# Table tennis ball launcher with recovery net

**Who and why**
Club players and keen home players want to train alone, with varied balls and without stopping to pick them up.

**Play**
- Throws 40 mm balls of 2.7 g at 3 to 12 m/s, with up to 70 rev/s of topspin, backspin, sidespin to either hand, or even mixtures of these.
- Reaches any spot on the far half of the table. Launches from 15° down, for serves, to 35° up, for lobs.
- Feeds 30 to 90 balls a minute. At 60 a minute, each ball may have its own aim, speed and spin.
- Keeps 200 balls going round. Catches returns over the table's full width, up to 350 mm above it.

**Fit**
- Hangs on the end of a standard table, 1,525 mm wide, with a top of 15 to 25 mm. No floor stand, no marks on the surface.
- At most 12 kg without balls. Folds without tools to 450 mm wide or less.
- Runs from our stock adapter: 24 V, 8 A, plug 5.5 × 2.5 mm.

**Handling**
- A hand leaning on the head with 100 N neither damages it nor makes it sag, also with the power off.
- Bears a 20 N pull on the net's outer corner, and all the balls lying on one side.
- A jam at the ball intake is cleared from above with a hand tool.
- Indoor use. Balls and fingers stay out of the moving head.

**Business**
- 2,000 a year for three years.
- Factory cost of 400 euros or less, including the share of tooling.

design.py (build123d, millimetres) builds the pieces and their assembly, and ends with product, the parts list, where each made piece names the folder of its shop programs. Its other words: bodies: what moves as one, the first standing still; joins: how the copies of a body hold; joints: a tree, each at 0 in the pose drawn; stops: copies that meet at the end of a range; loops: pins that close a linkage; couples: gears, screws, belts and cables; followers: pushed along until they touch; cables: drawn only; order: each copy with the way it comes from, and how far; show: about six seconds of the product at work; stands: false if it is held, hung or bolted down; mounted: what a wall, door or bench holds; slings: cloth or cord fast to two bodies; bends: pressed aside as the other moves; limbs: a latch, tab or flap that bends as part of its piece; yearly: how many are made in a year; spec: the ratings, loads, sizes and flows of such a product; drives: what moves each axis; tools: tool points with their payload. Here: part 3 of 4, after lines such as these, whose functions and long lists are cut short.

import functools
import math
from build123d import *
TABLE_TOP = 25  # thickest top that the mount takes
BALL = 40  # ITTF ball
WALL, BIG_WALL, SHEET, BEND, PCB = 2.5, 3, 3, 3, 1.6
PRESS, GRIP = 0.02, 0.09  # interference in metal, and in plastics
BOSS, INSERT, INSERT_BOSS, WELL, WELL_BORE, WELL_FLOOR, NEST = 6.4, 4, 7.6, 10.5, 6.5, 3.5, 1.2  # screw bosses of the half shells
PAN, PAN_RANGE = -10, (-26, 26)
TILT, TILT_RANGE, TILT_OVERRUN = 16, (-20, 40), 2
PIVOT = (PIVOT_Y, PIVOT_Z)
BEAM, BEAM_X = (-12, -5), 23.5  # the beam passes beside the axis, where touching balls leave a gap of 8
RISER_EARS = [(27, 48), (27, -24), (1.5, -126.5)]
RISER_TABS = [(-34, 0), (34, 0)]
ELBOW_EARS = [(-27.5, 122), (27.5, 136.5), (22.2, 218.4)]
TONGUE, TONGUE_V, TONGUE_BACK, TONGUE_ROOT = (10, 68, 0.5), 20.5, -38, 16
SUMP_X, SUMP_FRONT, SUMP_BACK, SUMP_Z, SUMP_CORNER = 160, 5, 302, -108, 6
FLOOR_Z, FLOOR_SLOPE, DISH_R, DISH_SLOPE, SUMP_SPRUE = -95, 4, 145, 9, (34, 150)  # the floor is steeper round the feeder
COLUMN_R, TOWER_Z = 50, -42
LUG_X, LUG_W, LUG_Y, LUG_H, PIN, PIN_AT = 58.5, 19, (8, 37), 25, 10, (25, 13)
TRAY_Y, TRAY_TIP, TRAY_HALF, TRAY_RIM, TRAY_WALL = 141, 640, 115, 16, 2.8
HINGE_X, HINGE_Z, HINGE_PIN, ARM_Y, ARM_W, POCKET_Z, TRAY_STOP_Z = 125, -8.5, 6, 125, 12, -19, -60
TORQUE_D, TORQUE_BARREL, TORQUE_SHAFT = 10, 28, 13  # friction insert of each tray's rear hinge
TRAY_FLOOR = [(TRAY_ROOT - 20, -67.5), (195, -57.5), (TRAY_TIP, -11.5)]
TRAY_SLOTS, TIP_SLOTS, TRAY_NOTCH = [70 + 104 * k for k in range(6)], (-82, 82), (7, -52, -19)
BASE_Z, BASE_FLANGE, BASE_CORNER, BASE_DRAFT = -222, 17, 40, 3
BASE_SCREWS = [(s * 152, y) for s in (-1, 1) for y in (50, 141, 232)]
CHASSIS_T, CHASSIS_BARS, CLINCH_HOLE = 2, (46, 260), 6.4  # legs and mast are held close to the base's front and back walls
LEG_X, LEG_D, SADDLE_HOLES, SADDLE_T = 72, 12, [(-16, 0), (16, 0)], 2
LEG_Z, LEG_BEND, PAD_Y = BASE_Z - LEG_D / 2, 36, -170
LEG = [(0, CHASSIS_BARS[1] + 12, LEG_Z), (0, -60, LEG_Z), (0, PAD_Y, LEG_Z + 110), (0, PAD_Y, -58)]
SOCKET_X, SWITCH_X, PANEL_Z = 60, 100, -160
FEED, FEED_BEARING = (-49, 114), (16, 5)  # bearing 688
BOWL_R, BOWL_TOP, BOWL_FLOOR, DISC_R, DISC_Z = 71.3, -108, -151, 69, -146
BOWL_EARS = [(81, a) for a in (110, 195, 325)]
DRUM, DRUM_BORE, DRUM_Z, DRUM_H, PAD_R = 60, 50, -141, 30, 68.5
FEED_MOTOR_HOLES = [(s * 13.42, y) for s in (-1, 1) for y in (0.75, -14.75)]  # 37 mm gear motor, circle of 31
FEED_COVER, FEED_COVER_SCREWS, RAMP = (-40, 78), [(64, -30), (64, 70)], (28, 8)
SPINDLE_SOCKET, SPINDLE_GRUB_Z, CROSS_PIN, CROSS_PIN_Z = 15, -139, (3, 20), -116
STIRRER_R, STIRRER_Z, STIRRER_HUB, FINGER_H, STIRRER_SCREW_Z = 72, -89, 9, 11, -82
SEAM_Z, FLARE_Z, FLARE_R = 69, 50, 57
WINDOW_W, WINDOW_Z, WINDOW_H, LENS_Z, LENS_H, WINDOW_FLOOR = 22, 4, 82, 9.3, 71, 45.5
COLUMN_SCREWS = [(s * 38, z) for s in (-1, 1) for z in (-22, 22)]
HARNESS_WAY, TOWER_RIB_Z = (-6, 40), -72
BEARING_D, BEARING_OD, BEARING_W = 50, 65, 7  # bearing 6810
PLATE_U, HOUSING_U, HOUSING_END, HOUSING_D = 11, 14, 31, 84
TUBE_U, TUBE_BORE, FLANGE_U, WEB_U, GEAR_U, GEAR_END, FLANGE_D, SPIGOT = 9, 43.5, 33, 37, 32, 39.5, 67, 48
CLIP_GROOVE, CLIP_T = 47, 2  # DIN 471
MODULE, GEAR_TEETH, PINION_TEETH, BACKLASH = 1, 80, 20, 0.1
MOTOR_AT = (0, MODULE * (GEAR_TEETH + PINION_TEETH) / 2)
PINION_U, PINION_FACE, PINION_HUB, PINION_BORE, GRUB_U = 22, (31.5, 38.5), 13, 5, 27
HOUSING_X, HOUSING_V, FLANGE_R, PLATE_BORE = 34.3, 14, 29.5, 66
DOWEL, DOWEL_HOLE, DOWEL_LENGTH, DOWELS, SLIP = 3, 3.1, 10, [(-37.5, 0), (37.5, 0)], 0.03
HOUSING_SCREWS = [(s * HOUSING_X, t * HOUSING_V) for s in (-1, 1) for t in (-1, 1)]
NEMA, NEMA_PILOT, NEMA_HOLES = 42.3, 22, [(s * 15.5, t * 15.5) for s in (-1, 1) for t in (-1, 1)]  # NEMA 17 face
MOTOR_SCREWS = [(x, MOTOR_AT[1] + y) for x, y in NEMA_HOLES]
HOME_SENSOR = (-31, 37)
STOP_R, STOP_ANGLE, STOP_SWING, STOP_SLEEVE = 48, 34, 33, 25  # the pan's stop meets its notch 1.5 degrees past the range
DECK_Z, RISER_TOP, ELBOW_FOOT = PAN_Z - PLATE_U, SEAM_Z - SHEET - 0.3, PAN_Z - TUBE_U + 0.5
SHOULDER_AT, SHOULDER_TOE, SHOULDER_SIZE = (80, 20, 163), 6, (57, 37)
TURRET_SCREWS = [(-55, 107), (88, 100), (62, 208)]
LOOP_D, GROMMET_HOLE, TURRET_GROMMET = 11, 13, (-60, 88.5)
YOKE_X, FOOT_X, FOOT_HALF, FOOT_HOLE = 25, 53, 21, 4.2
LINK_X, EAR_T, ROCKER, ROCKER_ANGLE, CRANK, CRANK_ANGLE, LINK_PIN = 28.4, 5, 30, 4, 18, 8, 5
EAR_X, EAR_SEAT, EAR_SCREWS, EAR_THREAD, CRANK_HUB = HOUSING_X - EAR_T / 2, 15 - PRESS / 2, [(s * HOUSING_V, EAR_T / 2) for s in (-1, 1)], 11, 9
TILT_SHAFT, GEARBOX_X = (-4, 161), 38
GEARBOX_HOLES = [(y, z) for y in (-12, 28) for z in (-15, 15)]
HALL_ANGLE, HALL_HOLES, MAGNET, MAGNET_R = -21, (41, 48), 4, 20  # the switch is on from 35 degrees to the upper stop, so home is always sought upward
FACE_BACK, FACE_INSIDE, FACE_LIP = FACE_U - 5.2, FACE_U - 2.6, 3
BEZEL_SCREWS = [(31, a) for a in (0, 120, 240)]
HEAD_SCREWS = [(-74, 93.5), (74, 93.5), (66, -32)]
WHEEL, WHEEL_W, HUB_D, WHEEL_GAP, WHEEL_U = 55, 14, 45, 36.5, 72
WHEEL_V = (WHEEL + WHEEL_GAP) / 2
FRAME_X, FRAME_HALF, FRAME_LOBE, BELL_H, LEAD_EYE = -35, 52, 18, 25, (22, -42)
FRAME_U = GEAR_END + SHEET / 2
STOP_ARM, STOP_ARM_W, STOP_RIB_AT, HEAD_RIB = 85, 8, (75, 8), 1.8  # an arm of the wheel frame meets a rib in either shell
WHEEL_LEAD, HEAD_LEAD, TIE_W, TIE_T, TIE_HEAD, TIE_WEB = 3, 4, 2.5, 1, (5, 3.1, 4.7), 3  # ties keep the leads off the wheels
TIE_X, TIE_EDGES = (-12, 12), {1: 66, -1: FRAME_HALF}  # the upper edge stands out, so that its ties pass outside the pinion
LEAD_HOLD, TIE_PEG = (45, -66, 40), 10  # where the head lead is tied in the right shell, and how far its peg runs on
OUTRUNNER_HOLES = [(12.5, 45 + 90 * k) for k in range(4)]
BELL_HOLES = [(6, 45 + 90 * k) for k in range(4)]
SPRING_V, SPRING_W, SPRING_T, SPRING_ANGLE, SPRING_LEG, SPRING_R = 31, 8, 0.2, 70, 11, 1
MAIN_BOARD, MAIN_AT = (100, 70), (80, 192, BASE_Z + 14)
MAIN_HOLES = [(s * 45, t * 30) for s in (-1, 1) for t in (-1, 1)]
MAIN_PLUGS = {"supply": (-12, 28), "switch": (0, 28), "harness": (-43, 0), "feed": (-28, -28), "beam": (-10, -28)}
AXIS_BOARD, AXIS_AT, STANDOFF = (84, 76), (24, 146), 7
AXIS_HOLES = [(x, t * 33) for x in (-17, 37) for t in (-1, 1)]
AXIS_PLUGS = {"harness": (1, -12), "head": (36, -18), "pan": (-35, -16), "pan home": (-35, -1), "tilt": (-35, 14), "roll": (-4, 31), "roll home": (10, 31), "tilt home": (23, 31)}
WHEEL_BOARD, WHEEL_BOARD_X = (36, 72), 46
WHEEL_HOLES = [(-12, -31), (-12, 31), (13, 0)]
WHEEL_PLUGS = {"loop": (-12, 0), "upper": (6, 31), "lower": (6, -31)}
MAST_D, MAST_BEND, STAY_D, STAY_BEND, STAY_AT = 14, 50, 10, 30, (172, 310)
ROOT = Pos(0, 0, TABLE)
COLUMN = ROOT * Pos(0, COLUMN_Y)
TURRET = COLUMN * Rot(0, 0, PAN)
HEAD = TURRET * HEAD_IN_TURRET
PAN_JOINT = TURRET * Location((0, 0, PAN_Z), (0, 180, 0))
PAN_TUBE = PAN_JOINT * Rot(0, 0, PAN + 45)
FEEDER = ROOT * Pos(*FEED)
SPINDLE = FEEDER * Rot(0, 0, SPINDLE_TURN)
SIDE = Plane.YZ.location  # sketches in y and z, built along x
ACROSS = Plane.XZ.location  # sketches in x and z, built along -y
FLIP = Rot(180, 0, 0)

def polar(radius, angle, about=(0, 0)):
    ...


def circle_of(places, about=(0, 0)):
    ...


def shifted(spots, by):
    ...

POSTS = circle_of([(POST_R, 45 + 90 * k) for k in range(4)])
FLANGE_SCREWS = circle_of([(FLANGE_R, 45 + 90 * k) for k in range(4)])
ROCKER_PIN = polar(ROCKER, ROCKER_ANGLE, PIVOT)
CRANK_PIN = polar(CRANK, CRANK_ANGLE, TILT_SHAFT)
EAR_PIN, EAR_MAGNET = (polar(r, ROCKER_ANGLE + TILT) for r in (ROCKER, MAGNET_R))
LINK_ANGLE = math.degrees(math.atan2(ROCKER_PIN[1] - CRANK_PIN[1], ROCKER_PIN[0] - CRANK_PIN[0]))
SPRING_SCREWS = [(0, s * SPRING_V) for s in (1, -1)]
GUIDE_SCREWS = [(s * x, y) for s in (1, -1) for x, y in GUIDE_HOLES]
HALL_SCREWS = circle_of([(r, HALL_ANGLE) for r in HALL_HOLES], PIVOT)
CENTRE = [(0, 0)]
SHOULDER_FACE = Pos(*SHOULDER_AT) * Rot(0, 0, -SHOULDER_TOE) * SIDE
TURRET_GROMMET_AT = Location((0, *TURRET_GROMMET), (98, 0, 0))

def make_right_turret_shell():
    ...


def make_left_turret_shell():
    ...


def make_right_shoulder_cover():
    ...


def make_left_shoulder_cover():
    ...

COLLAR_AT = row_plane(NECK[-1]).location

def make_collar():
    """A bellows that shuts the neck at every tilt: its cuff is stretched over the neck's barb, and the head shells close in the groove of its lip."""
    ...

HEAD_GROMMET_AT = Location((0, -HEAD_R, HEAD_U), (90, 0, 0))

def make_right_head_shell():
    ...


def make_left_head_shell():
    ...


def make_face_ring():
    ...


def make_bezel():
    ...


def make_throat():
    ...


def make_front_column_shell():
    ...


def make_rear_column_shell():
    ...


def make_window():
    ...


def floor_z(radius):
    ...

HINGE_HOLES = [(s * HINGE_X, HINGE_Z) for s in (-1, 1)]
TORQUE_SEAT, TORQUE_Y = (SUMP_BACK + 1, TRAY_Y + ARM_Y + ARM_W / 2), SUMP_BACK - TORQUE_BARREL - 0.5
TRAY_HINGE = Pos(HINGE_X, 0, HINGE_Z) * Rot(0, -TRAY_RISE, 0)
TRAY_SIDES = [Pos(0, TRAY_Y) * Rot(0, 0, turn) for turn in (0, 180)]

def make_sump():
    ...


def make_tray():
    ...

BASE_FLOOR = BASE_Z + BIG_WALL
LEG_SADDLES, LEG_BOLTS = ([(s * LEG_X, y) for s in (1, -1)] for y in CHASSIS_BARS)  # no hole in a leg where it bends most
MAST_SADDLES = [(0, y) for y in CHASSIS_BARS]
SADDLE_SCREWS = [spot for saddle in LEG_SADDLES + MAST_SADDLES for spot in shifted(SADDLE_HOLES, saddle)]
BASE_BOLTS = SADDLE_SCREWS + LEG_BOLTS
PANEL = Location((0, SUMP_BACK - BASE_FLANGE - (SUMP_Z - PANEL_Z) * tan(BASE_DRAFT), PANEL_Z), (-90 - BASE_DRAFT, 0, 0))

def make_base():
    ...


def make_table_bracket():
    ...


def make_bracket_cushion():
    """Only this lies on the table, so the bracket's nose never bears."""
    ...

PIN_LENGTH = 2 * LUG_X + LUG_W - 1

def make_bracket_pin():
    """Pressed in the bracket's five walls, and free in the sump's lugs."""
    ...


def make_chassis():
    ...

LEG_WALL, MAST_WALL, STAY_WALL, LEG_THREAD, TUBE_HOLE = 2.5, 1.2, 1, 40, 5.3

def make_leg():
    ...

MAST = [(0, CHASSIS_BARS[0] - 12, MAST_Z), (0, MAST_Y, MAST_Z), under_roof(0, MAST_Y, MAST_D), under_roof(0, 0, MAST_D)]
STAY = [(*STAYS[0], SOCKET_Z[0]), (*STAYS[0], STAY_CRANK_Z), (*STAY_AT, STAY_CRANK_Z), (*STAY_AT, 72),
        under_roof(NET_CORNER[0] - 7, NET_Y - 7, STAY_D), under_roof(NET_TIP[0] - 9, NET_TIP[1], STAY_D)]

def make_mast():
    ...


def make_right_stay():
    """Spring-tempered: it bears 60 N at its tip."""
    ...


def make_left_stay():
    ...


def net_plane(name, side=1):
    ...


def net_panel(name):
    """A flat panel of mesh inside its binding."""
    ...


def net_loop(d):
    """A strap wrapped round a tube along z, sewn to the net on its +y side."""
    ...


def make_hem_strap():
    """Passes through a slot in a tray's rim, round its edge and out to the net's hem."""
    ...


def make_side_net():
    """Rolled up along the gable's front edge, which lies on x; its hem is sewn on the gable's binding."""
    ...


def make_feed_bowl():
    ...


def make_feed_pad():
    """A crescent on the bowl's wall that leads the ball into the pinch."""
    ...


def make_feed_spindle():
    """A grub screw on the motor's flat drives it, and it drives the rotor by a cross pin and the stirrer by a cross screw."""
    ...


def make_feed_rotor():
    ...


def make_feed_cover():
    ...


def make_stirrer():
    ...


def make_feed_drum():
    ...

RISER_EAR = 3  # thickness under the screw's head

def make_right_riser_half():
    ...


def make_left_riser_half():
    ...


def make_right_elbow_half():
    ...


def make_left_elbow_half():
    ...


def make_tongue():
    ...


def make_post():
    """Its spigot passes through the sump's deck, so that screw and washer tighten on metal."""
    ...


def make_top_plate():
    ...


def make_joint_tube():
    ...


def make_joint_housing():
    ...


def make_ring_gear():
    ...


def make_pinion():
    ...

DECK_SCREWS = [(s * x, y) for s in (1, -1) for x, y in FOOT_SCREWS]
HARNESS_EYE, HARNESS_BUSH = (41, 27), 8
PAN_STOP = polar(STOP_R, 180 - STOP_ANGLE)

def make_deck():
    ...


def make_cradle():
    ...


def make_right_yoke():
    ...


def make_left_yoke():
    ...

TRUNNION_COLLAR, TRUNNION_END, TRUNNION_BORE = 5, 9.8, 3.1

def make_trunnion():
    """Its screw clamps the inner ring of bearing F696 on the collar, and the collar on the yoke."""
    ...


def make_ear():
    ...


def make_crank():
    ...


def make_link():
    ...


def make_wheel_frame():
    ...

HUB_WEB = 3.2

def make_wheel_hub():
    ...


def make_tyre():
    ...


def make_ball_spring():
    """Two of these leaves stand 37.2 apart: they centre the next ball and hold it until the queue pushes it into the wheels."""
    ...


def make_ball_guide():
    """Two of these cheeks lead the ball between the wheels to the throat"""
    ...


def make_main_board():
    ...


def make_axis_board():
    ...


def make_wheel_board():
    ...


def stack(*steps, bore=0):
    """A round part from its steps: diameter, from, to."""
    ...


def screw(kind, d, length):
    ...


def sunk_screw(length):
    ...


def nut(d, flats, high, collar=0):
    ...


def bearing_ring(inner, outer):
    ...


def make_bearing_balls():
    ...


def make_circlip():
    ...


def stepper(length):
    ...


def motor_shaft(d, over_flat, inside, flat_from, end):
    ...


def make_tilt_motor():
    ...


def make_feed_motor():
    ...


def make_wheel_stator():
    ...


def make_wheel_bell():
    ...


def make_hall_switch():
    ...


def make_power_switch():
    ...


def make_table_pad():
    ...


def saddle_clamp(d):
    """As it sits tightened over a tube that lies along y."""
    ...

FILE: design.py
@functools.cache
def cable_tie(lead, thick):
    """As it sits drawn tight round a web, and a lead that lies along z on the web's edge."""
    with BuildPart() as tie:
        with BuildSketch():
            Circle(lead / 2)
            Polygon((0, lead / 2), *[(-lead / 2 - TIE_WEB, s * thick / 2) for s in (1, -1)], (0, -lead / 2), align=None)
            bundle = face()
            offset(amount=TIE_T)
            add(bundle, mode=Mode.SUBTRACT)
        extrude(amount=TIE_W / 2, both=True)
        with Locations((-TIE_T, (lead + TIE_T + TIE_HEAD[1]) / 2)):
            Box(*TIE_HEAD)
    return tie.part


def end_cap(d, wall):
    return stack((d, 0, 3), (d - 2 * wall + GRIP, 0, -d))


def make_ball():
    with BuildPart() as ball:
        Sphere(BALL / 2)
        Sphere(BALL / 2 - 0.5, mode=Mode.SUBTRACT)
    return ball.part


# ---------------------------------------------------------------- places

def on(frame, spots, height, flip=False):
    """Places for screws whose heads bear at that height; flipped, they point up the frame's z."""
    return [frame * Pos(x, y, height) * (FLIP if flip else Location()) for x, y in spots]


JOINTS, TUBES = (PAN_JOINT, HEAD), (PAN_TUBE, HEAD)
BEARING_SEATS = (HOUSING_U, HOUSING_END - BEARING_W)
PINIONS = [joint * Pos(*MOTOR_AT) * Rot(0, 0, -turn * GEAR_TEETH / PINION_TEETH) for joint, turn in ((PAN_JOINT, PAN), (HEAD, 0))]
HOME_SWITCHES = [joint * Pos(*HOME_SENSOR) for joint in JOINTS]
STOP_AT = PAN_JOINT * Pos(*PAN_STOP, HOUSING_U + STOP_SLEEVE)
TURRET_SIDE, HEAD_SIDE = TURRET * SIDE, HEAD * SIDE
SEAMS = [(COLUMN * ACROSS, COLUMN_SCREWS), (TURRET_SIDE, TURRET_SCREWS), (HEAD_SIDE, HEAD_SCREWS)]
TRUNNIONS = [TURRET_SIDE * Pos(*PIVOT), TURRET_SIDE * Pos(*PIVOT) * FLIP]
EARS = [TRUNNIONS[0] * Rot(0, 0, -TILT) * Pos(0, 0, x) for x in (EAR_X, -EAR_X - EAR_T)]
CRANK_AT = TURRET_SIDE * Pos(*TILT_SHAFT) * Rot(0, 0, CRANK_ANGLE)
WHEELS = [HEAD_SIDE * Pos(v, WHEEL_U, FRAME_X) for v in (WHEEL_V, -WHEEL_V)]
WHEEL_TIES = [HEAD * Plane((x, s * (edge + WHEEL_LEAD / 2), FRAME_U), (0, s, 0), (s, 0, 0)).location for s, edge in TIE_EDGES.items() for x in TIE_X]
TRAYS = [ROOT * side * TRAY_HINGE for side in TRAY_SIDES]
TORQUE_INSERTS = on(ROOT * ACROSS, HINGE_HOLES[::-1], -TORQUE_Y)
STRAP_PLACES = [[Pos(x, 0) * Rot(0, 0, turn) for x in TRAY_SLOTS] + [Pos(TRAY_TIP - TRAY_HALF - TRAY_RIM, y) * Rot(0, 0, -90) for y in TIP_SLOTS] for turn in (0, 180)]
LEFT_SHOULDER = Pos(-SHOULDER_AT[0], *SHOULDER_AT[1:]) * Rot(0, 0, 180 + SHOULDER_TOE) * SIDE
YOKE_OUT = YOKE_X + SHEET
TILT_BEARINGS = [p * Pos(0, 0, YOKE_OUT + TRUNNION_COLLAR) for p in TRUNNIONS]
TONGUE_AT = HEAD * ACROSS * Pos(0, TONGUE_BACK, -TONGUE_V - TONGUE[2])
MAIN_BOARD_AT = ROOT * Pos(*MAIN_AT)
AXIS_BOARD_AT = TURRET * Pos(-YOKE_OUT - STANDOFF, *AXIS_AT) * Rot(0, 0, 180) * SIDE
WHEEL_BOARD_AT = HEAD * Pos(WHEEL_BOARD_X, 0, GEAR_END + SHEET + STANDOFF)
BEAM_EYES = on(COLUMN * SIDE, [BEAM], BEAM_X) + on(COLUMN * SIDE, [BEAM], -BEAM_X, True)


def tray_ball(row, place):
    """A ball of the close-packed layer on a tray's floor."""
    (x0, z0), (x1, z1) = TRAY_FLOOR[:2]
    floor = Location((x0, 0, z0), (0, -math.degrees(math.atan2(z1 - z0, x1 - x0)), 0))
    return floor * Pos(BALL * (0.7 + 0.92 * row), (BALL + 2) * (place + row % 2 / 2), BALL / 2)


def sump_ball(radius, angle):
    return FEEDER * Rot(0, 0, angle) * Location((radius, 0, floor_z(radius)), (0, -FLOOR_SLOPE, 0)) * Pos(0, 0, BALL / 2)


STOCK = [(f"Tray-{k + 1}", TRAYS[k] * tray_ball(row, place)) for k in (0, 1) for row in range(3) for place in range(-2, 3 - row % 2)]
STOCK += [("Sump-1", sump_ball(radius, angle)) for radius, angles in ((149, (-20, -4, 12, 28)), (186, (22, 36))) for angle in angles]


def along_tube(start, end, share, toward, side=1):
    start, end, toward = (Vector(side * x, y, z) for x, y, z in (start, end, toward))
    return ROOT * Plane(start + (end - start) * share, x_dir=toward.cross(end - start), z_dir=end - start).location


def nets(name, panel=None):
    panel = panel or net_panel(name)
    return [ROOT * net_plane(name, side).location * panel for side in (1, -1)]


if __name__ == "__main__":
    tray, leg, pad, post, tube, housing, gear, pinion = make_tray(), make_leg(), make_table_pad(), make_post(), make_joint_tube(), make_joint_housing(), make_ring_gear(), make_pinion()
    ear, hub, tyre, stator, bell, balls, circlip = make_ear(), make_wheel_hub(), make_tyre(), make_wheel_stator(), make_wheel_bell(), make_bearing_balls(), make_circlip()
    outer_ring, inner_ring, ball, strap = bearing_ring(59.75, BEARING_OD), bearing_ring(BEARING_D, 55.25), make_ball(), make_hem_strap()
    tilt_outer, tilt_inner = stack((15, 0, 5), (17, 3.8, 5), bore=9), stack((8.9, 0, 5), bore=6)
    trunnion, leaf, washer, clinch_nut = make_trunnion(), make_ball_spring(), stack((7, 0, 0.5), bore=3.2), stack((8.7, 0, 2), (CLINCH_HOLE, 0, -0.9), bore=5)
    hinge_pin, link_pin, home_switch = stack((HINGE_PIN, 0, 20)), stack((LINK_PIN, 0, 8)), stack((5, 0, -35))
    motor_spacer, board_spacer = stack((6, 0, GEARBOX_X - YOKE_OUT), bore=3.2), stack((6, 0, STANDOFF), bore=3.2)
    grommet, beam_eye = stack((16, 0, 2), (GROMMET_HOLE, 0, -3), (15, -3, -4.2), (13.5, 2, 4), bore=LOOP_D), stack((3, 0, -4.2), (3.8, 0, 1))
    guide, insert, dowel, post_washer = make_ball_guide(), stack((INSERT, 0, -6), bore=3), stack((DOWEL, 0, DOWEL_LENGTH)), stack((12, 0, 1), bore=4.3)
    split_grommet = stack((11, 0, -1.5), (HARNESS_BUSH, 0, SHEET), (11, SHEET, SHEET + 1.5), bore=5.2)
    torque_barrel, torque_shaft = stack((TORQUE_D, 0, -TORQUE_BARREL), bore=HINGE_PIN + 0.04), stack((HINGE_PIN, 1 - TORQUE_BARREL, TORQUE_SHAFT))
    assembly = Compound(children=[
        ROOT * make_sump(),  # Sump-1
        ROOT * make_base(),  # Base-1
        *[p * screw("TAPPING", 3.5, 16) for p in on(ROOT, BASE_SCREWS, SUMP_Z - BIG_WALL, True)],  # Base screw
        ROOT * Pos(0, 0, BASE_FLOOR) * make_chassis(),  # Chassis-1
        *[ROOT * Pos(s * LEG_X, 0) * leg for s in (1, -1)],  # Leg
        *[ROOT * Pos(s * LEG_X, PAD_Y, -TABLE_TOP) * pad for s in (1, -1)],  # Table pad
        *[ROOT * Pos(s * LEG_X, *LEG[-1][1:]) * nut(8, 13, 4) for s in (1, -1)],  # Pad nut
        *[p * clinch_nut for p in on(ROOT, BASE_BOLTS, BASE_FLOOR + CHASSIS_T)],  # Clinch nut
        *[p * saddle_clamp(LEG_D) for p in on(ROOT, LEG_SADDLES, BASE_Z, True)],  # Leg saddle
        *[p * saddle_clamp(MAST_D) for p in on(ROOT, MAST_SADDLES, BASE_Z, True)],  # Mast saddle
        *[p * screw("ISO7380", 5, 10) for p in on(ROOT, SADDLE_SCREWS, BASE_Z - SADDLE_T, True)],  # Saddle screw
        *[p * screw("ISO7380", 5, 20) for p in on(ROOT, LEG_BOLTS, BASE_Z - LEG_D, True)],  # Leg bolt
        ROOT * make_table_bracket(),  # Table bracket-1
        ROOT * make_bracket_cushion(),  # Bracket cushion-1
        ROOT * SIDE * Pos(*PIN_AT, -PIN_LENGTH / 2) * make_bracket_pin(),  # Bracket pin-1
        *[p * tray for p in TRAYS],  # Tray
        *[p * hinge_pin for p in on(ROOT * ACROSS, HINGE_HOLES[::-1], -SUMP_FRONT - 0.5, True)],  # Hinge pin
        *[p * torque_barrel for p in TORQUE_INSERTS],  # Torque hinge barrel
        *[p * torque_shaft for p in TORQUE_INSERTS],  # Torque hinge shaft
        MAIN_BOARD_AT * make_main_board(),  # Main board-1
        *[p * screw("TAPPING", 2.9, 9.5) for p in on(MAIN_BOARD_AT, MAIN_HOLES, PCB)],  # Main board screw
        ROOT * PANEL * Pos(SOCKET_X, 0) * stack((13.8, 0, 2), (12, 0, -14), bore=6.3),  # Power socket-1

        ROOT * PANEL * Pos(SOCKET_X, 0, -WALL - 4) * nut(12, 14, 4),  # Socket nut-1
        ROOT * PANEL * Pos(SWITCH_X, 0) * make_power_switch(),  # Power switch-1

        FEEDER * make_feed_bowl(),  # Feed bowl-1
        FEEDER * make_feed_pad(),  # Feed pad-1
        *[p * screw("TAPPING", 3.5, 13) for p in on(FEEDER, circle_of(BOWL_EARS), BOWL_TOP - WALL, True)],  # Bowl screw
        FEEDER * Pos(0, 0, BOWL_FLOOR - WALL) * make_feed_motor(),  # Feed motor-1
        SPINDLE * Pos(0, 0, BOWL_FLOOR - WALL) * motor_shaft(6, 5.5, 9.9, 9, 21),  # Feed shaft-1
        *[p * screw("ISO7380", 3, 5) for p in on(FEEDER, FEED_MOTOR_HOLES, BOWL_FLOOR)],  # Feed motor screw
        SPINDLE * make_feed_spindle(),  # Feed spindle-1
        SPINDLE * ACROSS * Pos(0, SPINDLE_GRUB_Z, -7.5) * FLIP * stack((4, 0, -5)),  # Spindle grub screw-1
        SPINDLE * ACROSS * Pos(0, CROSS_PIN_Z, -CROSS_PIN[1] / 2) * stack((CROSS_PIN[0], 0, CROSS_PIN[1])),  # Cross pin-1
        SPINDLE * make_feed_rotor(),  # Feed rotor-1
        SPINDLE * make_stirrer(),  # Stirrer-1
        SPINDLE * ACROSS * Pos(0, STIRRER_SCREW_Z, STIRRER_HUB - 0.2) * screw("ISO7380", 3, 16),  # Stirrer screw-1
        FEEDER * make_feed_cover(),  # Feed cover-1
        *[p * insert for p in on(FEEDER, circle_of(FEED_COVER_SCREWS), FLOOR_Z - BIG_WALL)],  # Cover insert
        *[p * sunk_screw(8) for p in on(FEEDER, circle_of(FEED_COVER_SCREWS), FLOOR_Z)],  # Cover screw
        FEEDER * Pos(0, 0, DRUM_Z) * make_feed_drum(),  # Feed drum-1
        FEEDER * Pos(0, 0, FLOOR_Z - 3) * stack((FEED_BEARING[0], 0, FEED_BEARING[1]), bore=10.7),  # Feed bearing outer-1
        FEEDER * Pos(0, 0, FLOOR_Z - 3) * stack((10.6, 0, 5), bore=8),  # Feed bearing inner-1
        COLUMN * make_right_riser_half(),  # Right riser half-1
        COLUMN * make_left_riser_half(),  # Left riser half-1
        *[p * screw("TAPPING", 2.9, 9.5) for p in on(COLUMN * SIDE, RISER_EARS, -RISER_EAR, True) + on(COLUMN, RISER_TABS, TOWER_Z - BIG_WALL - 2.6, True)],  # Riser screw
        BEAM_EYES[0] * beam_eye,  # Beam emitter-1
        BEAM_EYES[1] * beam_eye,  # Beam receiver-1

        *[p * post for p in on(COLUMN, POSTS, TOWER_Z)],  # Post
        *[p * screw("ISO7380", 4, 10) for p in on(COLUMN, POSTS, SEAM_Z) + on(COLUMN, POSTS, TOWER_Z - BIG_WALL - 1, True)],  # Post screw
        *[p * post_washer for p in on(COLUMN, POSTS, TOWER_Z - BIG_WALL - 1)],  # Post washer
        COLUMN * Pos(0, 0, SEAM_Z - SHEET) * make_top_plate(),  # Top plate-1
        COLUMN * make_front_column_shell(),  # Front column shell-1
        COLUMN * Rot(0, 0, 180) * make_rear_column_shell(),  # Rear column shell-1
        COLUMN * ACROSS * Pos(0, LENS_Z, WINDOW_FLOOR) * make_window(),  # Window-1
        *[p * insert for frame, spots in SEAMS for p in on(frame, spots, -NEST, True)],  # Insert
        *[p * screw("ISO7380", 3, 8) for p in on(COLUMN * ACROSS, COLUMN_SCREWS, -WELL_FLOOR, True)],  # Column screw

        *[p * tube for p in TUBES],  # Joint tube
        *[p * gear for p in TUBES],  # Ring gear
        *[p * Pos(0, 0, HOUSING_U - CLIP_T) * Rot(0, 0, 180) * circlip for p in TUBES],  # Circlip
        *[p * screw("ISO7380", 3, 10) for at in TUBES for p in on(at, FLANGE_SCREWS, GEAR_END + SHEET)],  # Flange screw
        *[p * housing for p in JOINTS],  # Joint housing
        *[p * dowel for at in JOINTS for p in on(at, DOWELS, PLATE_U + 0.3)],  # Dowel
        *[p * Pos(0, 0, u) * outer_ring for p in JOINTS for u in BEARING_SEATS],  # Joint bearing outer
        *[p * Pos(0, 0, u) * balls for p in JOINTS for u in BEARING_SEATS],  # Joint bearing balls
        *[p * Pos(0, 0, u) * inner_ring for p in TUBES for u in BEARING_SEATS],  # Joint bearing inner
        PAN_JOINT * make_deck(),  # Deck-1
        HEAD * make_cradle(),  # Cradle-1
        *[p * sunk_screw(20) for p in on(PAN_JOINT, HOUSING_SCREWS, HOUSING_END)],  # Pan housing screw
        *[p * sunk_screw(30) for p in on(HEAD, HOUSING_SCREWS, HOUSING_END)],  # Roll housing screw
        PAN_JOINT * Pos(*MOTOR_AT, PLATE_U) * stepper(34),  # Pan motor-1
        HEAD * Pos(*MOTOR_AT, PLATE_U) * Rot(0, 0, 90) * stepper(20),  # Roll motor-1
        PINIONS[0] * Pos(0, 0, PLATE_U) * motor_shaft(5, 4.5, 9.9, 9, 24),  # Pan shaft-1
        PINIONS[1] * Pos(0, 0, PLATE_U) * motor_shaft(5, 4.5, 9.9, 7, 22),  # Roll shaft-1
        *[p * sunk_screw(6) for at in JOINTS for p in on(at, MOTOR_SCREWS, HOUSING_U)],  # Stepper screw
        *[p * pinion for p in PINIONS],  # Pinion
        *[p * ACROSS * Pos(0, GRUB_U, -6) * FLIP * stack((3, 0, -4)) for p in PINIONS],  # Pinion grub screw
        *[p * Pos(0, 0, GEAR_END - 0.8) * home_switch for p in HOME_SWITCHES],  # Home switch
        *[p * Pos(0, 0, u) * nut(5, 8, 2.5) for p in HOME_SWITCHES for u in (PLATE_U - 2.5, HOUSING_U)],  # Switch nut

        *[p * split_grommet for p in (PAN_JOINT * Pos(*HARNESS_EYE, PLATE_U), HEAD * Pos(*LEAD_EYE, GEAR_END))],  # Harness grommet
        STOP_AT * stack((10, 0, -STOP_SLEEVE), bore=5.3),  # Stop sleeve-1
        STOP_AT * screw("ISO4762", 5, 35),  # Stop screw-1
        PAN_JOINT * Pos(*PAN_STOP, PLATE_U) * FLIP * nut(5, 8, 4.7, 1.5),  # Stop nut-1
        TURRET * make_right_yoke(),  # Right yoke-1
        TURRET * make_left_yoke(),  # Left yoke-1
        *[p * screw("ISO7380", 4, 12) for p in on(PAN_JOINT, DECK_SCREWS, HOUSING_U)],  # Foot screw
        *[p * nut(4, 7, 3.2, 1.8) for p in on(PAN_JOINT, DECK_SCREWS, PLATE_U - SHEET, True)],  # Foot nut
        TURRET * make_right_elbow_half(),  # Right elbow half-1
        TURRET * make_left_elbow_half(),  # Left elbow half-1
        *[p * screw("ISO4762", 3, 60) for p in on(TURRET_SIDE, ELBOW_EARS, -YOKE_OUT, True)],  # Elbow screw
        TONGUE_AT * make_tongue(),  # Tongue-1
        *[p * ear for p in EARS],  # Ear
        *[p * Pos(0, 0, YOKE_OUT) * trunnion for p in TRUNNIONS],  # Trunnion
        *[p * tilt_outer for p in TILT_BEARINGS],  # Tilt bearing outer
        *[p * tilt_inner for p in TILT_BEARINGS],  # Tilt bearing inner
        *[p * Pos(0, 0, 5) * washer for p in TILT_BEARINGS],  # Trunnion washer
        *[p * Pos(0, 0, 5.5) * screw("ISO4762", 3, 14) for p in TILT_BEARINGS],  # Trunnion screw
        TURRET_SIDE * Pos(*TILT_SHAFT, GEARBOX_X) * make_tilt_motor(),  # Tilt motor-1
        CRANK_AT * Pos(0, 0, GEARBOX_X) * Rot(0, 180, 0) * motor_shaft(8, 7, 19.9, 1.2, 12),  # Tilt shaft-1
        *[p * motor_spacer for p in on(TURRET_SIDE, shifted(GEARBOX_HOLES, TILT_SHAFT), YOKE_OUT)],  # Gearbox spacer
        *[p * screw("ISO7380", 3, 18) for p in on(TURRET_SIDE, shifted(GEARBOX_HOLES, TILT_SHAFT), YOKE_X, True)],  # Gearbox screw
        CRANK_AT * Pos(0, 0, EAR_X) * make_crank(),  # Crank-1
        CRANK_AT * ACROSS * Pos(0, HOUSING_X, -9) * FLIP * stack((3, 0, -6)),  # Crank grub screw-1
        TURRET_SIDE * Pos(*CRANK_PIN, LINK_X) * Rot(0, 0, LINK_ANGLE) * make_link(),  # Link-1
        *[p * link_pin for p in on(TURRET_SIDE, [CRANK_PIN, ROCKER_PIN], LINK_X + 0.2)],  # Link pin
        EARS[1] * Pos(*EAR_MAGNET, EAR_T - 3) * stack((MAGNET, 0, 3)),  # Magnet-1
        TRUNNIONS[1] * Rot(0, 0, -HALL_ANGLE) * Pos(0, 0, YOKE_OUT) * make_hall_switch(),  # Hall switch-1
        *[p * screw("ISO7380", 3, 6) for p in on(TURRET_SIDE, HALL_SCREWS, -YOKE_OUT - 3, True)],  # Hall screw
        AXIS_BOARD_AT * make_axis_board(),  # Axis board-1
        WHEEL_BOARD_AT * make_wheel_board(),  # Wheel board-1
        *[p * board_spacer for p in on(AXIS_BOARD_AT, AXIS_HOLES, -STANDOFF) + on(WHEEL_BOARD_AT, WHEEL_HOLES, -STANDOFF)],  # Board spacer
        *[p * screw("ISO7380", 3, 12) for p in on(AXIS_BOARD_AT, AXIS_HOLES, PCB) + on(WHEEL_BOARD_AT, WHEEL_HOLES, PCB)],  # Board screw
        TURRET * make_right_turret_shell(),  # Right turret shell-1
        TURRET * make_left_turret_shell(),  # Left turret shell-1
        *[p * screw("ISO7380", 3, 8) for p in on(TURRET_SIDE, TURRET_SCREWS, -WELL_FLOOR, True)],  # Turret screw
        TURRET * SHOULDER_FACE * make_right_shoulder_cover(),  # Right shoulder cover-1
        TURRET * LEFT_SHOULDER * make_left_shoulder_cover(),  # Left shoulder cover-1
        TURRET * COLLAR_AT * make_collar(),  # Collar-1
        *[p * grommet for p in (TURRET * TURRET_GROMMET_AT, HEAD * HEAD_GROMMET_AT)],  # Grommet

        HEAD * make_wheel_frame(),  # Wheel frame-1
        *[HEAD * Rot(0, 0, turn) * guide for turn in (0, 180)],  # Ball guide
        *[p * screw("ISO7380", 3, 5) for p in on(HEAD, GUIDE_SCREWS, GEAR_END + SHEET + WALL)],  # Guide screw
        *[HEAD * Pos(0, 0, GEAR_END + SHEET) * Rot(0, 0, turn) * leaf for turn in (0, 180)],  # Ball spring
        *[p * screw("ISO7380", 3, 4) for p in on(HEAD, SPRING_SCREWS, GEAR_END + SHEET + SPRING_T)],  # Spring screw
        *[p * stator for p in WHEELS],  # Wheel stator
        *[p * bell for p in WHEELS],  # Wheel bell
        *[p * screw("ISO7380", 3, 6) for at in WHEELS for p in on(at, circle_of(OUTRUNNER_HOLES), -SHEET, True)],  # Stator screw
        *[p * Pos(0, 0, BELL_H) * hub for p in WHEELS],  # Wheel hub
        *[p * Pos(0, 0, BELL_H) * tyre for p in WHEELS],  # Tyre
        *[p * screw("ISO7380", 3, 8) for at in WHEELS for p in on(at, circle_of(BELL_HOLES), BELL_H + HUB_WEB)],  # Hub screw
        *[p * cable_tie(WHEEL_LEAD, SHEET) for p in WHEEL_TIES],  # Wheel lead tie
        HEAD * make_right_head_shell(),  # Right head shell-1
        HEAD * Pos(*LEAD_HOLD) * SIDE * Rot(0, 0, 90) * cable_tie(HEAD_LEAD, HEAD_RIB),  # Head lead tie-1
        HEAD * make_left_head_shell(),  # Left head shell-1
        *[p * screw("ISO7380", 3, 8) for p in on(HEAD_SIDE, HEAD_SCREWS, -WELL_FLOOR, True)],  # Head screw
        HEAD * make_face_ring(),  # Face ring-1
        HEAD * make_bezel(),  # Bezel-1
        HEAD * make_throat(),  # Throat-1
        *[p * screw("TAPPING", 2.2, 6.5) for p in on(HEAD, circle_of(BEZEL_SCREWS), FACE_INSIDE, True)],  # Bezel screw

        ROOT * make_mast(),  # Mast-1
        ROOT * make_right_stay(),  # Right stay-1
        ROOT * make_left_stay(),  # Left stay-1
        along_tube(*MAST[2:], 1, (0, 0, 1)) * end_cap(MAST_D, MAST_WALL),  # Mast cap-1
        *[along_tube(*STAY[-2:], 1, (0, 0, 1), side) * end_cap(STAY_D, STAY_WALL) for side in (1, -1)],  # Stay cap
        *[along_tube(*MAST[1:3], share, (0, 1, 0)) * net_loop(MAST_D) for share in (0.35, 0.6, 0.85)],  # Mast loop
        *[along_tube(*STAY[-2:], share, -net_plane("roof").z_dir, side) * net_loop(STAY_D) for side in (1, -1) for share in (0.25, 0.85)],  # Stay loop
        *[at * p * strap for at, places in zip(TRAYS, STRAP_PLACES) for p in places],  # Hem strap
        *nets("back"),  # Back net
        *nets("roof"),  # Roof net
        *nets("apron"),  # Apron net
        *nets("gusset"),  # Gusset net
        *nets("corner"),  # Corner net
        *nets("gable"),  # Gable net
        *nets("gable", make_side_net()),  # Side net
        *nets("curtain"),  # Curtain net
        *[p * ball for _, p in STOCK],  # Ball
    ])


# ---------------------------------------------------------------- product

def point(frame, *xyz):
    return [round(v, 3) for v in (frame * Pos(*xyz)).position]


def way(frame, *xyz):
    return [round(v, 6) for v in ((frame * Pos(*xyz)).position - frame.position).normalized()]


def some(name, first, last=None):
    """Copies 1 to first of a piece, or first to last."""
    return [f"{name}-{k}" for k in (range(first, last + 1) if last else range(1, first + 1))]


def one(*names):
    return [f"{name}-1" for name in names]


def made(material, finish, *names, **more):
    return {name: {"folder": name.lower().replace(" ", "_"), "material": material, "finish": finish, **more} for name in names}


def bought(what, *names, **more):
    return {name: {"bought": what, **more} for name in names}


def threads(spots, start, end, d=3, pitch=0.5, male=False):
    return [{"male": male, "d": d, "pitch": pitch, "from": [x, y, start], "to": [x, y, end]} for x, y in spots]


def put(copies, frame=None, side=None, travel=40):
    return {"put": copies, **({"from": way(frame, *side), "travel": travel} if side else {})}


def hinge(name, carrier, body, frame, **more):
    return {"name": name, "type": "hinge", "on": carrier, "moves": body, "at": point(frame, 0, 0, 0), "axis": way(frame, 0, 0, 1), **more}


def station(body, frame):
    """Gives the points of a cable that lie on this body: place and heading in its frame."""
    return lambda at, heading: [body, point(frame, *at), way(frame, *heading)]


def cable(d, finish, *stations):
    return {"d": d, "finish": finish, "through": list(stations)}


UP, DOWN, RIGHT, LEFT, BACK, FRONT = (0, 0, 1), (0, 0, -1), (1, 0, 0), (-1, 0, 0), (0, 1, 0), (0, -1, 0)
WHITE = "#f1f0ec plastic"
PAN_MOTOR, ROLL_MOTOR = "hybrid stepper motor 42HS34 with plug, 1 A, 0.26 N m", "pancake stepper motor 42HS20 with plug, 1 A, 0.14 N m"
TILT_MOTOR = "hybrid stepper motor 42HS28, 1 A, 0.2 N m, with self-locking worm gearbox 30:1 for 7 N m at rest, D shaft 8"
FEED_MOTOR, WHEEL_MOTOR = "DC gear motor 37GB, 24 V 0.4 A, 60 rpm, 0.5 N m", "flat brushless motor 4010 with open bell, 24 V 60 W, 420 KV"
TORQUE_HINGE = "torque hinge insert 2.2 N m, knurled barrel 10 x 28, knurled shaft 6 x 13"
JOINT_BEARING, TILT_BEARING = "thin section bearing 50 x 65 x 7, radial, 6.1 kN", "flanged ball bearing F696ZZ, 6 x 15 x 5"
SOCKET, NET = "DC barrel socket, panel 5.5 x 2.5, M12, 24 V 10 A", "ball recovery net of knitted polyester mesh, bound and sewn"
NET_GRAMS = {"Back net": 42, "Roof net": 38, "Apron net": 12, "Gusset net": 3, "Corner net": 10, "Gable net": 12, "Side net": 50, "Curtain net": 28}
NET_SEAMS = [("Back", "Roof"), ("Back", "Apron"), ("Back", "Gusset"), ("Back", "Corner"), ("Apron", "Gusset"), ("Corner", "Gable"),
             ("Roof", "Gable"), ("Roof", "Curtain"), ("Gable", "Side")]
LOOPS, STRAPS = some("Mast loop", 3) + some("Stay loop", 4), (some("Hem strap", 8), some("Hem strap", 9, 16))
NETS = [copy for name in NET_GRAMS for copy in some(name, 2)]
INSERTS = {"Front column shell": some("Insert", 4), "Right turret shell": some("Insert", 5, 7), "Right head shell": some("Insert", 8, 10), "Sump": some("Cover insert", 2)}


def with_inserts(shell, frame, side, *more):
    return {"group": shell.lower(), "steps": [put(one(shell)), put(INSERTS[shell], frame, side), *more]}


def balls_on(carrier):
    return [f"Ball-{k}" for k, (copy, _) in enumerate(STOCK, 1) if copy == carrier]


def bearing(k):
    return [f"Joint bearing {part}-{k}" for part in ("outer", "balls", "inner")]


def cartridge(k):
    """Housing, bearings and tube are shut with the circlip on the bench, where the pliers have room all round."""
    frame = JOINTS[k - 1]
    return {"group": f"cartridge {k}", "steps": [
        put([f"Joint housing-{k}"]), put(bearing(2 * k - 1), frame, DOWN), put(bearing(2 * k), frame, UP),
        put([f"Joint tube-{k}"], frame, UP), put([f"Circlip-{k}"], frame, DOWN), put(some("Dowel", 2 * k - 1, 2 * k), frame, DOWN)]}


def joint_steps(k, frame, plate, motor, shaft):
    """The stepper on its plate, then the cartridge on its dowels."""
    return [put([plate]), put([motor, shaft], frame, DOWN), put(some("Stepper screw", 4 * k - 3, 4 * k), frame, UP),
            put([f"Home switch-{k}"], frame, DOWN), put([f"Switch nut-{2 * k - 1}"], frame, DOWN), put([f"Switch nut-{2 * k}"], frame, UP),
            put([f"@cartridge {k}"], frame, UP), put([f"Pinion-{k}"], frame, UP), put([f"Pinion grub screw-{k}"], PINIONS[k - 1], BACK, 12)]


def wheel_steps(k):
    at = WHEELS[k - 1]
    return [put([f"Wheel stator-{k}", f"Wheel bell-{k}"], at, UP, 35), put(some("Stator screw", 4 * k - 3, 4 * k), at, DOWN, 15),
            {"group": f"wheel {k}", "steps": [put([f"Wheel hub-{k}"]), put([f"Tyre-{k}"], at, UP)]},
            put([f"@wheel {k}"], at, UP, 90), put(some("Hub screw", 4 * k - 3, 4 * k), at, UP)]


ORDER = [
    with_inserts("Front column shell", ROOT, BACK), with_inserts("Right turret shell", TURRET, LEFT),
    with_inserts("Right head shell", HEAD, LEFT, {"put": one("Head lead tie"), "in_place": "tied"}), cartridge(1), cartridge(2),
    {"group": "tilt drive", "steps": [
        put(one("Tilt motor", "Tilt shaft")), put(one("Crank"), TURRET, LEFT), put(one("Crank grub screw"), CRANK_AT, BACK, 15), put(["Link pin-1"], TURRET, LEFT),
        put(one("Link"), TURRET, LEFT), put(some("Gearbox spacer", 4), TURRET, LEFT), put(one("Right yoke"), TURRET, LEFT), put(some("Gearbox screw", 4), TURRET, LEFT),
        put(one("Right elbow half"), TURRET, LEFT), put(one("Left elbow half"), TURRET, LEFT), put(one("Tongue"), HEAD, BACK),
        put(one("Left yoke"), TURRET, LEFT), put(some("Elbow screw", 3), TURRET, LEFT, 65),
        put(one("Hall switch"), TURRET, LEFT), put(some("Hall screw", 2), TURRET, LEFT),
        put(["Trunnion-1"], TURRET, RIGHT), put(["Ear-1"], TURRET, RIGHT), put(["Link pin-2"], TURRET, RIGHT),
        put(["Tilt bearing outer-1", "Tilt bearing inner-1"], TURRET, RIGHT), put(["Trunnion washer-1"], TURRET, RIGHT), put(["Trunnion screw-1"], TURRET, RIGHT),
        put(some("Board spacer", 4), TURRET, LEFT), put(one("Axis board"), TURRET, LEFT), put(some("Board screw", 4), TURRET, LEFT)]},
    {"group": "column frame", "steps": [put(one("Top plate")), put(some("Post", 4), ROOT, DOWN), put(some("Post screw", 4), ROOT, UP)]},
    {"group": "tower", "steps": [
        *joint_steps(1, PAN_JOINT, "Deck-1", "Pan motor-1", "Pan shaft-1"), put(some("Pan housing screw", 4), ROOT, DOWN), put(one("Harness grommet"), ROOT, UP),
        put(["Ring gear-1"], ROOT, DOWN), put(one("Stop sleeve"), ROOT, DOWN), put(one("Stop screw"), ROOT, DOWN), put(one("Stop nut"), ROOT, UP),
        put(["@tilt drive"], ROOT, UP, 60), put(some("Foot screw", 4), ROOT, DOWN),
        *[{"put": some("Foot nut", k, k + 1), "path": [[0, 0, 9], [side * 60, 0, 0]]} for k, side in ((1, -1), (3, 1))],
        put(["@column frame"], ROOT, DOWN), put(some("Flange screw", 4), ROOT, DOWN, 120),
        put(["@front column shell"], ROOT, FRONT, 80), put(one("Window"), ROOT, FRONT), put(one("Rear column shell"), ROOT, BACK, 90), put(some("Column screw", 4), ROOT, BACK, 70)]},
    {"group": "riser", "steps": [
        put(one("Right riser half")), put(one("Left riser half"), ROOT, LEFT), put(some("Riser screw", 3), ROOT, LEFT),
        put(one("Beam emitter"), ROOT, RIGHT), put(one("Beam receiver"), ROOT, LEFT)]},
    {"group": "spindle", "steps": [put(one("Feed spindle")), put(one("Cross pin"), SPINDLE, BACK)]},
    {"group": "feed cover", "steps": [put(one("Feed cover")), put(one("Feed bearing outer", "Feed bearing inner"), ROOT, DOWN)]},
    {"group": "feeder", "steps": [
        put(one("Feed bowl")), put(one("Feed pad"), ROOT, UP), put(one("Feed motor", "Feed shaft"), ROOT, DOWN), put(some("Feed motor screw", 4), ROOT, UP, 60),
        put(["@spindle"], ROOT, UP), put(one("Spindle grub screw"), SPINDLE, BACK, 80), put(one("Feed rotor"), ROOT, UP, 80), put(one("Feed drum"), ROOT, UP, 80)]},
    {"group": "chassis", "steps": [put(one("Chassis")), put(some("Clinch nut", len(BASE_BOLTS)), ROOT, UP)]},
    {"group": "base", "steps": [
        put(one("Base")), put(["@chassis"], ROOT, UP, 130), put(some("Leg", 2), ROOT, DOWN), put(some("Leg bolt", 2), ROOT, DOWN), put(one("Mast"), ROOT, BACK),
        put(some("Leg saddle", 2) + some("Mast saddle", 2), ROOT, DOWN), put(some("Saddle screw", 8), ROOT, DOWN), put(some("Pad nut", 2), ROOT, UP), put(some("Table pad", 2), ROOT, UP),
        put(one("Main board"), ROOT, UP, 120), put(some("Main board screw", 4), ROOT, UP, 120),
        put(one("Power socket", "Power switch"), PANEL, UP), put(one("Socket nut"), PANEL, DOWN, 20)]},
    {"group": "left ear", "steps": [
        put(["Ear-2"]), put(one("Magnet"), TURRET, LEFT), put(["Tilt bearing outer-2", "Tilt bearing inner-2"], TURRET, LEFT), put(["Trunnion-2"], TURRET, RIGHT)]},
    {"group": "roll joint", "steps": [
        *joint_steps(2, HEAD, "Cradle-1", "Roll motor-1", "Roll shaft-1"), put(["@left ear"], HEAD, DOWN), put(some("Roll housing screw", 2), HEAD, UP)]},
    {"group": "bracket", "steps": [put(one("Table bracket")), put(one("Bracket cushion"), ROOT, DOWN, 60)]},
    {"group": "face", "steps": [put(one("Face ring")), put(one("Throat"), HEAD, UP, 80), put(one("Bezel"), HEAD, UP), put(some("Bezel screw", 3), HEAD, DOWN, 70)]},
    put(one("Sump")), put(INSERTS["Sump"], ROOT, UP, 110),
    put(["@tower"], ROOT, UP, 130), put(some("Post washer", 4), ROOT, DOWN, 120), put(some("Post screw", 5, 8), ROOT, DOWN, 120),
    put(["@riser"], ROOT, DOWN, 190), put(some("Riser screw", 4, 5), ROOT, DOWN, 120),
    put(["@feeder"], ROOT, DOWN, 80), put(some("Bowl screw", 3), ROOT, DOWN, 70),
    put(["@feed cover"], ROOT, UP, 110), put(some("Cover screw", 2), ROOT, UP, 110), put(one("Stirrer"), ROOT, UP, 110), put(one("Stirrer screw"), SPINDLE, FRONT),
    put(["@bracket"], ROOT, UP, 70), put(one("Bracket pin"), ROOT, RIGHT, 145),
    put(["@base"], ROOT, DOWN, 120), put(some("Base screw", 6), ROOT, DOWN),
    put(["@right turret shell"], TURRET, RIGHT, 110), put(["Grommet-1"], TURRET, LEFT), put(one("Left turret shell"), TURRET, LEFT, 110), put(some("Turret screw", 3), TURRET, LEFT, 110),
    put(one("Collar"), TURRET, (0, -1, 1.2), 110),
    # The link holds the right ear still for its screws. The roll's two leads are plugged in through the open left shoulder.
    put(["@roll joint"], HEAD, UP, 100), put(some("Roll housing screw", 3, 4), HEAD, UP), put(["Trunnion washer-2"], TURRET, LEFT), put(["Trunnion screw-2"], TURRET, LEFT),
    put(["Ring gear-2"], HEAD, UP), put(one("Wheel frame"), HEAD, UP), put(some("Flange screw", 5, 8), HEAD, UP), put(["Harness grommet-2"], HEAD, UP),
    put(some("Ball guide", 2), HEAD, UP, 60), put(some("Guide screw", 4), HEAD, UP, 60),
    put(some("Ball spring", 2), HEAD, UP), put(some("Spring screw", 2), HEAD, UP), *wheel_steps(1), *wheel_steps(2), {"put": some("Wheel lead tie", 4), "in_place": "tied"},
    put(some("Board spacer", 5, 7), HEAD, UP), put(one("Wheel board"), HEAD, UP, 60), put(some("Board screw", 5, 7), HEAD, UP, 60),
    put(["@face"], HEAD, UP, 80), put(["@right head shell"], HEAD, RIGHT, 110), put(["Grommet-2"], HEAD, LEFT), put(one("Left head shell"), HEAD, LEFT, 110),
    put(some("Head screw", 3), HEAD, LEFT, 100),
    put(one("Right shoulder cover"), TURRET * SHOULDER_FACE, UP), put(one("Left shoulder cover"), TURRET * LEFT_SHOULDER, UP),
    put(some("Tray", 2), ROOT, UP, 90), put(some("Hinge pin", 2), ROOT, FRONT), *[put([f"Torque hinge barrel-{k}", f"Torque hinge shaft-{k}"], ROOT, BACK, 55) for k in (1, 2)],
    put(one("Right stay", "Left stay"), ROOT, UP, 62),
    *[{"put": [ball], "path": [[0, 0, 112], [0, -300, 0]]} for ball in some("Ball", len(STOCK))[::-1]],
    put(one("Mast cap"), along_tube(*MAST[2:], 1, UP), UP), *[put([f"Stay cap-{k}"], along_tube(*STAY[-2:], 1, UP, side), UP) for k, side in ((1, 1), (2, -1))],
    {"put": LOOPS + STRAPS[0] + STRAPS[1], "in_place": "tied"}, {"put": NETS, "in_place": "tied"},
]

in_base, in_column, in_panel, in_turret = station("base", ROOT), station("base", COLUMN), station("base", ROOT * PANEL), station("turret", TURRET)
in_cradle, in_head = station("cradle", HEAD), station("head", HEAD)


def main_plug(name, heading, aside=0):
    return station("base", MAIN_BOARD_AT * Pos(aside, 0))((*MAIN_PLUGS[name], PCB + 5), heading)


def axis_plug(name, heading):
    """The plugs of pan and tilt lie flat at the board's edge; the others face the shoulder's hatch."""
    return station("turret", AXIS_BOARD_AT)((*AXIS_PLUGS[name], PCB + (0 if heading in (UP, DOWN) else 2.8)), heading)


def wheel_plug(name):
    return station("head", WHEEL_BOARD_AT)((*WHEEL_PLUGS[name], PCB), DOWN)


# Rails: 24 V from an 8 A desk adapter, through the 10 A socket and rocker switch and an 8 A slow fuse. The robot draws 5.1 A with all drives at
#   their rating and 7.4 A with all at their peak. 3.3 V from a converter on the main and axis boards (1 A each) and a regulator on the wheel board (0.1 A).
# The rocker switch cuts all drives. The worm holds the tilt, so there is no brake.
# Main board (radio and practice routines): feed motor 24 V 0.4 A on a DRV8871, feed lead; ball beam on an input, two beam leads.
# Axis board, fed by the harness (24 V, 4.6 A, 6.4 A peak, on 10 A pins, and a serial line): pan, tilt and roll steppers, 1 A each on a DRV8825 and its own lead;
#   pan and roll home switches and the tilt's Hall switch on inputs, a lead each.
# Wheel board, fed by the head lead and its braided loop (24 V, 3.5 A, 5.3 A peak, and the serial line): two wheel motors, 1.8 A and 2.6 A peak
#   each on a DRV10987, which reads their speed from the back EMF, a three-core lead each.
CABLES = [
    cable(4, "red rubber", in_panel((SOCKET_X, 4.5, -14), DOWN), main_plug("supply", DOWN)),
    *[cable(2.4, "red rubber", in_panel((SWITCH_X, 6 * s, -22), DOWN), main_plug("switch", DOWN, 2 * s)) for s in (1, -1)],
    cable(3, "black rubber", in_base((FEED[0] + 17.3, FEED[1] - 7, -204), RIGHT), in_base((22, 138, -182), (1, 1, 0)), main_plug("feed", DOWN)),
    *[cable(1.5, "yellow rubber", in_column((s * (BEAM_X + 1), *BEAM), (s, 0, 0)), in_column((s * 37, 10, -6), BACK), in_column((s * 28, 31, -12), (-s, 0.6, -0.5)),
            in_column((s * 6, 29, -42), DOWN), in_column((s * 6, 29, TOWER_RIB_Z), DOWN), in_column((36 + s, 8, -122), (0.5, -0.8, -1)), main_plug("beam", DOWN, 2 * s)) for s in (1, -1)],

    cable(5, "grey rubber", main_plug("harness", UP), in_column((16, 22, -150), (-1, 0.9, 0.8)), in_column((*HARNESS_WAY, -100), UP), in_column((*HARNESS_WAY, TOWER_Z + 6), UP),
          in_column((6, 40, 0), UP), in_turret((-40, 26, 66), UP), in_turret((-HARNESS_EYE[0], HARNESS_EYE[1], DECK_Z), UP),
          in_turret((-66, 25, 122), UP), axis_plug("harness", DOWN)),
    cable(3, "black rubber", in_turret((0, 75.2, 128.5), BACK), in_turret((-13, 87, 129), LEFT), axis_plug("pan", RIGHT)),
    cable(2.5, "blue rubber", in_turret((-HOME_SENSOR[0], HOME_SENSOR[1], 104.8), UP), in_turret((31, 54, 120), BACK), in_turret((0, 89, 136), (-1, 0, 0.3)), axis_plug("pan home", RIGHT)),
    cable(3, "black rubber", in_turret((42, 57, 150), BACK), in_turret((0, 84, 155), LEFT), axis_plug("tilt", RIGHT)),
    cable(2, "blue rubber", in_turret((-YOKE_OUT - 1.5, *polar(HALL_HOLES[1] + 4, HALL_ANGLE, PIVOT)), (0, *polar(1, HALL_ANGLE))), in_turret((-33, 13, 219), DOWN), axis_plug("tilt home", FRONT)),
    cable(3, "black rubber", in_cradle((-25.2, 50, -6), LEFT), in_cradle((-43, 32, -6), FRONT), in_turret((-43, -4, 228), (0, 1, -0.8)), in_turret((-52, 26, 190), DOWN), axis_plug("roll", DOWN)),
    cable(2.5, "blue rubber", in_cradle((*HOME_SENSOR, 3.7), DOWN), in_cradle((-39, 26, -9), FRONT), in_turret((-40, -12, 228), (0, 1, -0.8)), in_turret((-50, 12, 188), DOWN),
          axis_plug("roll home", DOWN)),
    cable(HEAD_LEAD, "grey rubber", axis_plug("head", UP), in_turret((-60, -15, 105), DOWN), in_turret((-46, -33, 89), (1, -0.8, 0)), in_turret((-14, -45.5, 89.5), RIGHT),
          in_turret((0, *TURRET_GROMMET), (0, -1, -0.14))),
    cable(LOOP_D, "#8e8f96 fabric", in_turret((0, *TURRET_GROMMET), (0, -1, -0.14)), in_turret((-4, -102, 58), (-0.2, -0.45, -1)), in_turret((-28, -118, -4), (-0.2, -0.2, -1)),
          in_turret((-14, -155, -42), (0.6, -0.8, 0)), in_turret((6, -180, -2), UP), in_turret((2, -159, 76), (0, 0.45, 1)),
          station("cradle", HEAD * HEAD_GROMMET_AT)((0, 0, 0), DOWN)),
    # From its tie in the shell, a bight behind the wheel frame pays out for the roll.
    cable(HEAD_LEAD, "grey rubber", station("cradle", HEAD * HEAD_GROMMET_AT)((0, 0, 0), DOWN), in_cradle((16, -74, 45), (1, 0.3, -0.35)), in_cradle(LEAD_HOLD, (1, 0.3, 0)),
          in_cradle((67, -35, 28), (-0.25, 1, -0.3)), in_head((42, -26, 25), (-0.85, -0.5, 0)), in_head((*LEAD_EYE, GEAR_END), UP),
          in_head((27, -30, 70), (0.4, 1, 0.5)), wheel_plug("loop")),
    *[cable(WHEEL_LEAD, "black rubber", in_head((FRAME_X + 2, *polar(20, outlet, (s * WHEEL_V, WHEEL_U))), (0, *polar(1, outlet))),
            *[in_head((x, s * (TIE_EDGES[s] + WHEEL_LEAD / 2), FRAME_U), RIGHT) for x in TIE_X], in_head((22, s * (TIE_EDGES[s] + 1), 48), (1, -0.3 * s, 2)),
            in_head((42, s * 42, 68), (1, -s, 0)), wheel_plug(name)) for name, s, outlet in (("upper", 1, -45), ("lower", -1, -110))],
]

product = {
    "name": "Table tennis ball launcher with recovery net",
    "yearly": 2000,
    "pieces": {
        **made("ABS", WHITE, "Sump", "Base", "Tray", "Feed bowl", "Feed cover", "Front column shell", "Rear column shell", "Right turret shell", "Left turret shell",
               "Right shoulder cover", "Left shoulder cover", "Right elbow half", "Left elbow half", "Right head shell", "Left head shell", "Bezel"),
        **made("ABS", "#5d8399 plastic", "Face ring"),
        **made("PC", "#08080c plastic", "Throat", "Ball guide"),
        **made("PC", "#3f7580 plastic", "Window"),
        **made("PC", "clear", "Right riser half", "Left riser half"),
        **made("PA6-GF30", WHITE, "Table bracket"),
        **made("acetal (POM)", "#e6e0cc plastic", "Feed rotor", "Ring gear"),
        **made("silicone", "#667d8b rubber", "Collar"),
        **made("silicone", "#d9642b rubber", "Tyre", "Feed drum"),
        **made("rubber NBR", "black rubber", "Feed pad", "Bracket cushion"),
        **made("TPU", "black rubber", "Stirrer"),
        **made("PET", "clear", "Tongue", flexible=True),
        **made("stainless spring steel 301", "stainless steel", "Ball spring", flexible=True),
        **made("steel DC01", "zinc steel", "Chassis", "Top plate", "Deck", "Right yoke", "Left yoke"),
        **made("steel E355", "black paint", "Leg"),
        **made("mild steel S235", "black paint", "Mast"),
        **made("alloy steel 42CrMo4", "black paint", "Right stay", "Left stay"),
        **made("stainless steel 303", "stainless steel", "Bracket pin", "Trunnion", "Feed spindle"),
        **made("aluminium 5052-H32", "aluminium", "Cradle", "Wheel frame"),
        **made("aluminium 6061-T6", "aluminium", "Post", "Joint tube", "Joint housing", "Ear", "Wheel hub"),
        **made("aluminium 7075-T6", "aluminium", "Crank"),
        **made("brass C260", "brass", "Link"),
        **made("brass C360", "brass", "Pinion"),
        **made("FR4", "green paint", "Main board", "Axis board", "Wheel board"),
        **bought(PAN_MOTOR, "Pan motor", material="steel", finish="black paint", grams=216, threads=threads(NEMA_HOLES, 0, -4.5)),
        **bought(PAN_MOTOR, "Pan shaft", material="steel", finish="steel", grams=4),
        **bought(ROLL_MOTOR, "Roll motor", material="steel", finish="black paint", grams=126, threads=threads(NEMA_HOLES, 0, -4.5)),
        **bought(ROLL_MOTOR, "Roll shaft", material="steel", finish="steel", grams=4),
        **bought(TILT_MOTOR, "Tilt motor", material="steel", finish="dark grey paint", grams=360, threads=threads(GEARBOX_HOLES, 0, 6)),
        **bought(TILT_MOTOR, "Tilt shaft", material="steel", finish="steel", grams=12),
        **bought(FEED_MOTOR, "Feed motor", material="steel", finish="zinc steel", grams=158, threads=threads(FEED_MOTOR_HOLES, 0, -3)),
        **bought(FEED_MOTOR, "Feed shaft", material="steel", finish="steel", grams=7),
        **bought(WHEEL_MOTOR, "Wheel stator", material="copper on silicon steel", finish="copper", grams=66, threads=threads(circle_of(OUTRUNNER_HOLES), 0, 4)),
        **bought(WHEEL_MOTOR, "Wheel bell", material="aluminium and steel", finish="grey anodised", grams=52, threads=threads(circle_of(BELL_HOLES), BELL_H, 20)),
        **bought(JOINT_BEARING, "Joint bearing outer", material="bearing steel", finish="ground steel", grams=23.6),
        **bought(JOINT_BEARING, "Joint bearing inner", material="bearing steel", finish="ground steel", grams=20.7),
        **bought(JOINT_BEARING, "Joint bearing balls", material="steel balls in a brass cage", finish="brass", grams=6.9),
        **bought(TILT_BEARING, "Tilt bearing outer", material="bearing steel", finish="ground steel", grams=3.2),
        **bought(TILT_BEARING, "Tilt bearing inner", material="bearing steel", finish="ground steel", grams=1.1),
        **bought("BEARING 688", "Feed bearing outer", "Feed bearing inner"),
        **bought("shaft circlip DIN 471 50 x 2, groove 47 x 2.15", "Circlip", material="spring steel", finish="blackened spring steel", grams=9.8, flexible=True),
        **bought("spacer sleeve 5.3 x 10 x 25", "Stop sleeve", material="steel", finish="zinc steel", grams=11),
        **bought("spacer sleeve 3.2 x 6 x 10", "Gearbox spacer", material="brass", finish="brass", grams=1.7),
        **bought("nylon spacer 3.2 x 6 x 7", "Board spacer", material="PA6", finish="white plastic", grams=0.2),
        **bought("inductive proximity sensor M5 x 35, 1.5 mm on steel and aluminium, NPN, 10 to 30 V", "Home switch", material="stainless steel", finish="steel", grams=5, threads=threads(CENTRE, 0, -35, 5, 0.5, True)),
        **bought("Hall sensor in a flat pack, open collector, 4 to 28 V", "Hall switch", material="PA6", finish="black plastic", grams=1),
        **bought("infrared emitter 3 mm, 940 nm", "Beam emitter", material="epoxy", finish="clear", grams=0.1),
        **bought("phototransistor 3 mm", "Beam receiver", material="epoxy", finish="black plastic", grams=0.1),
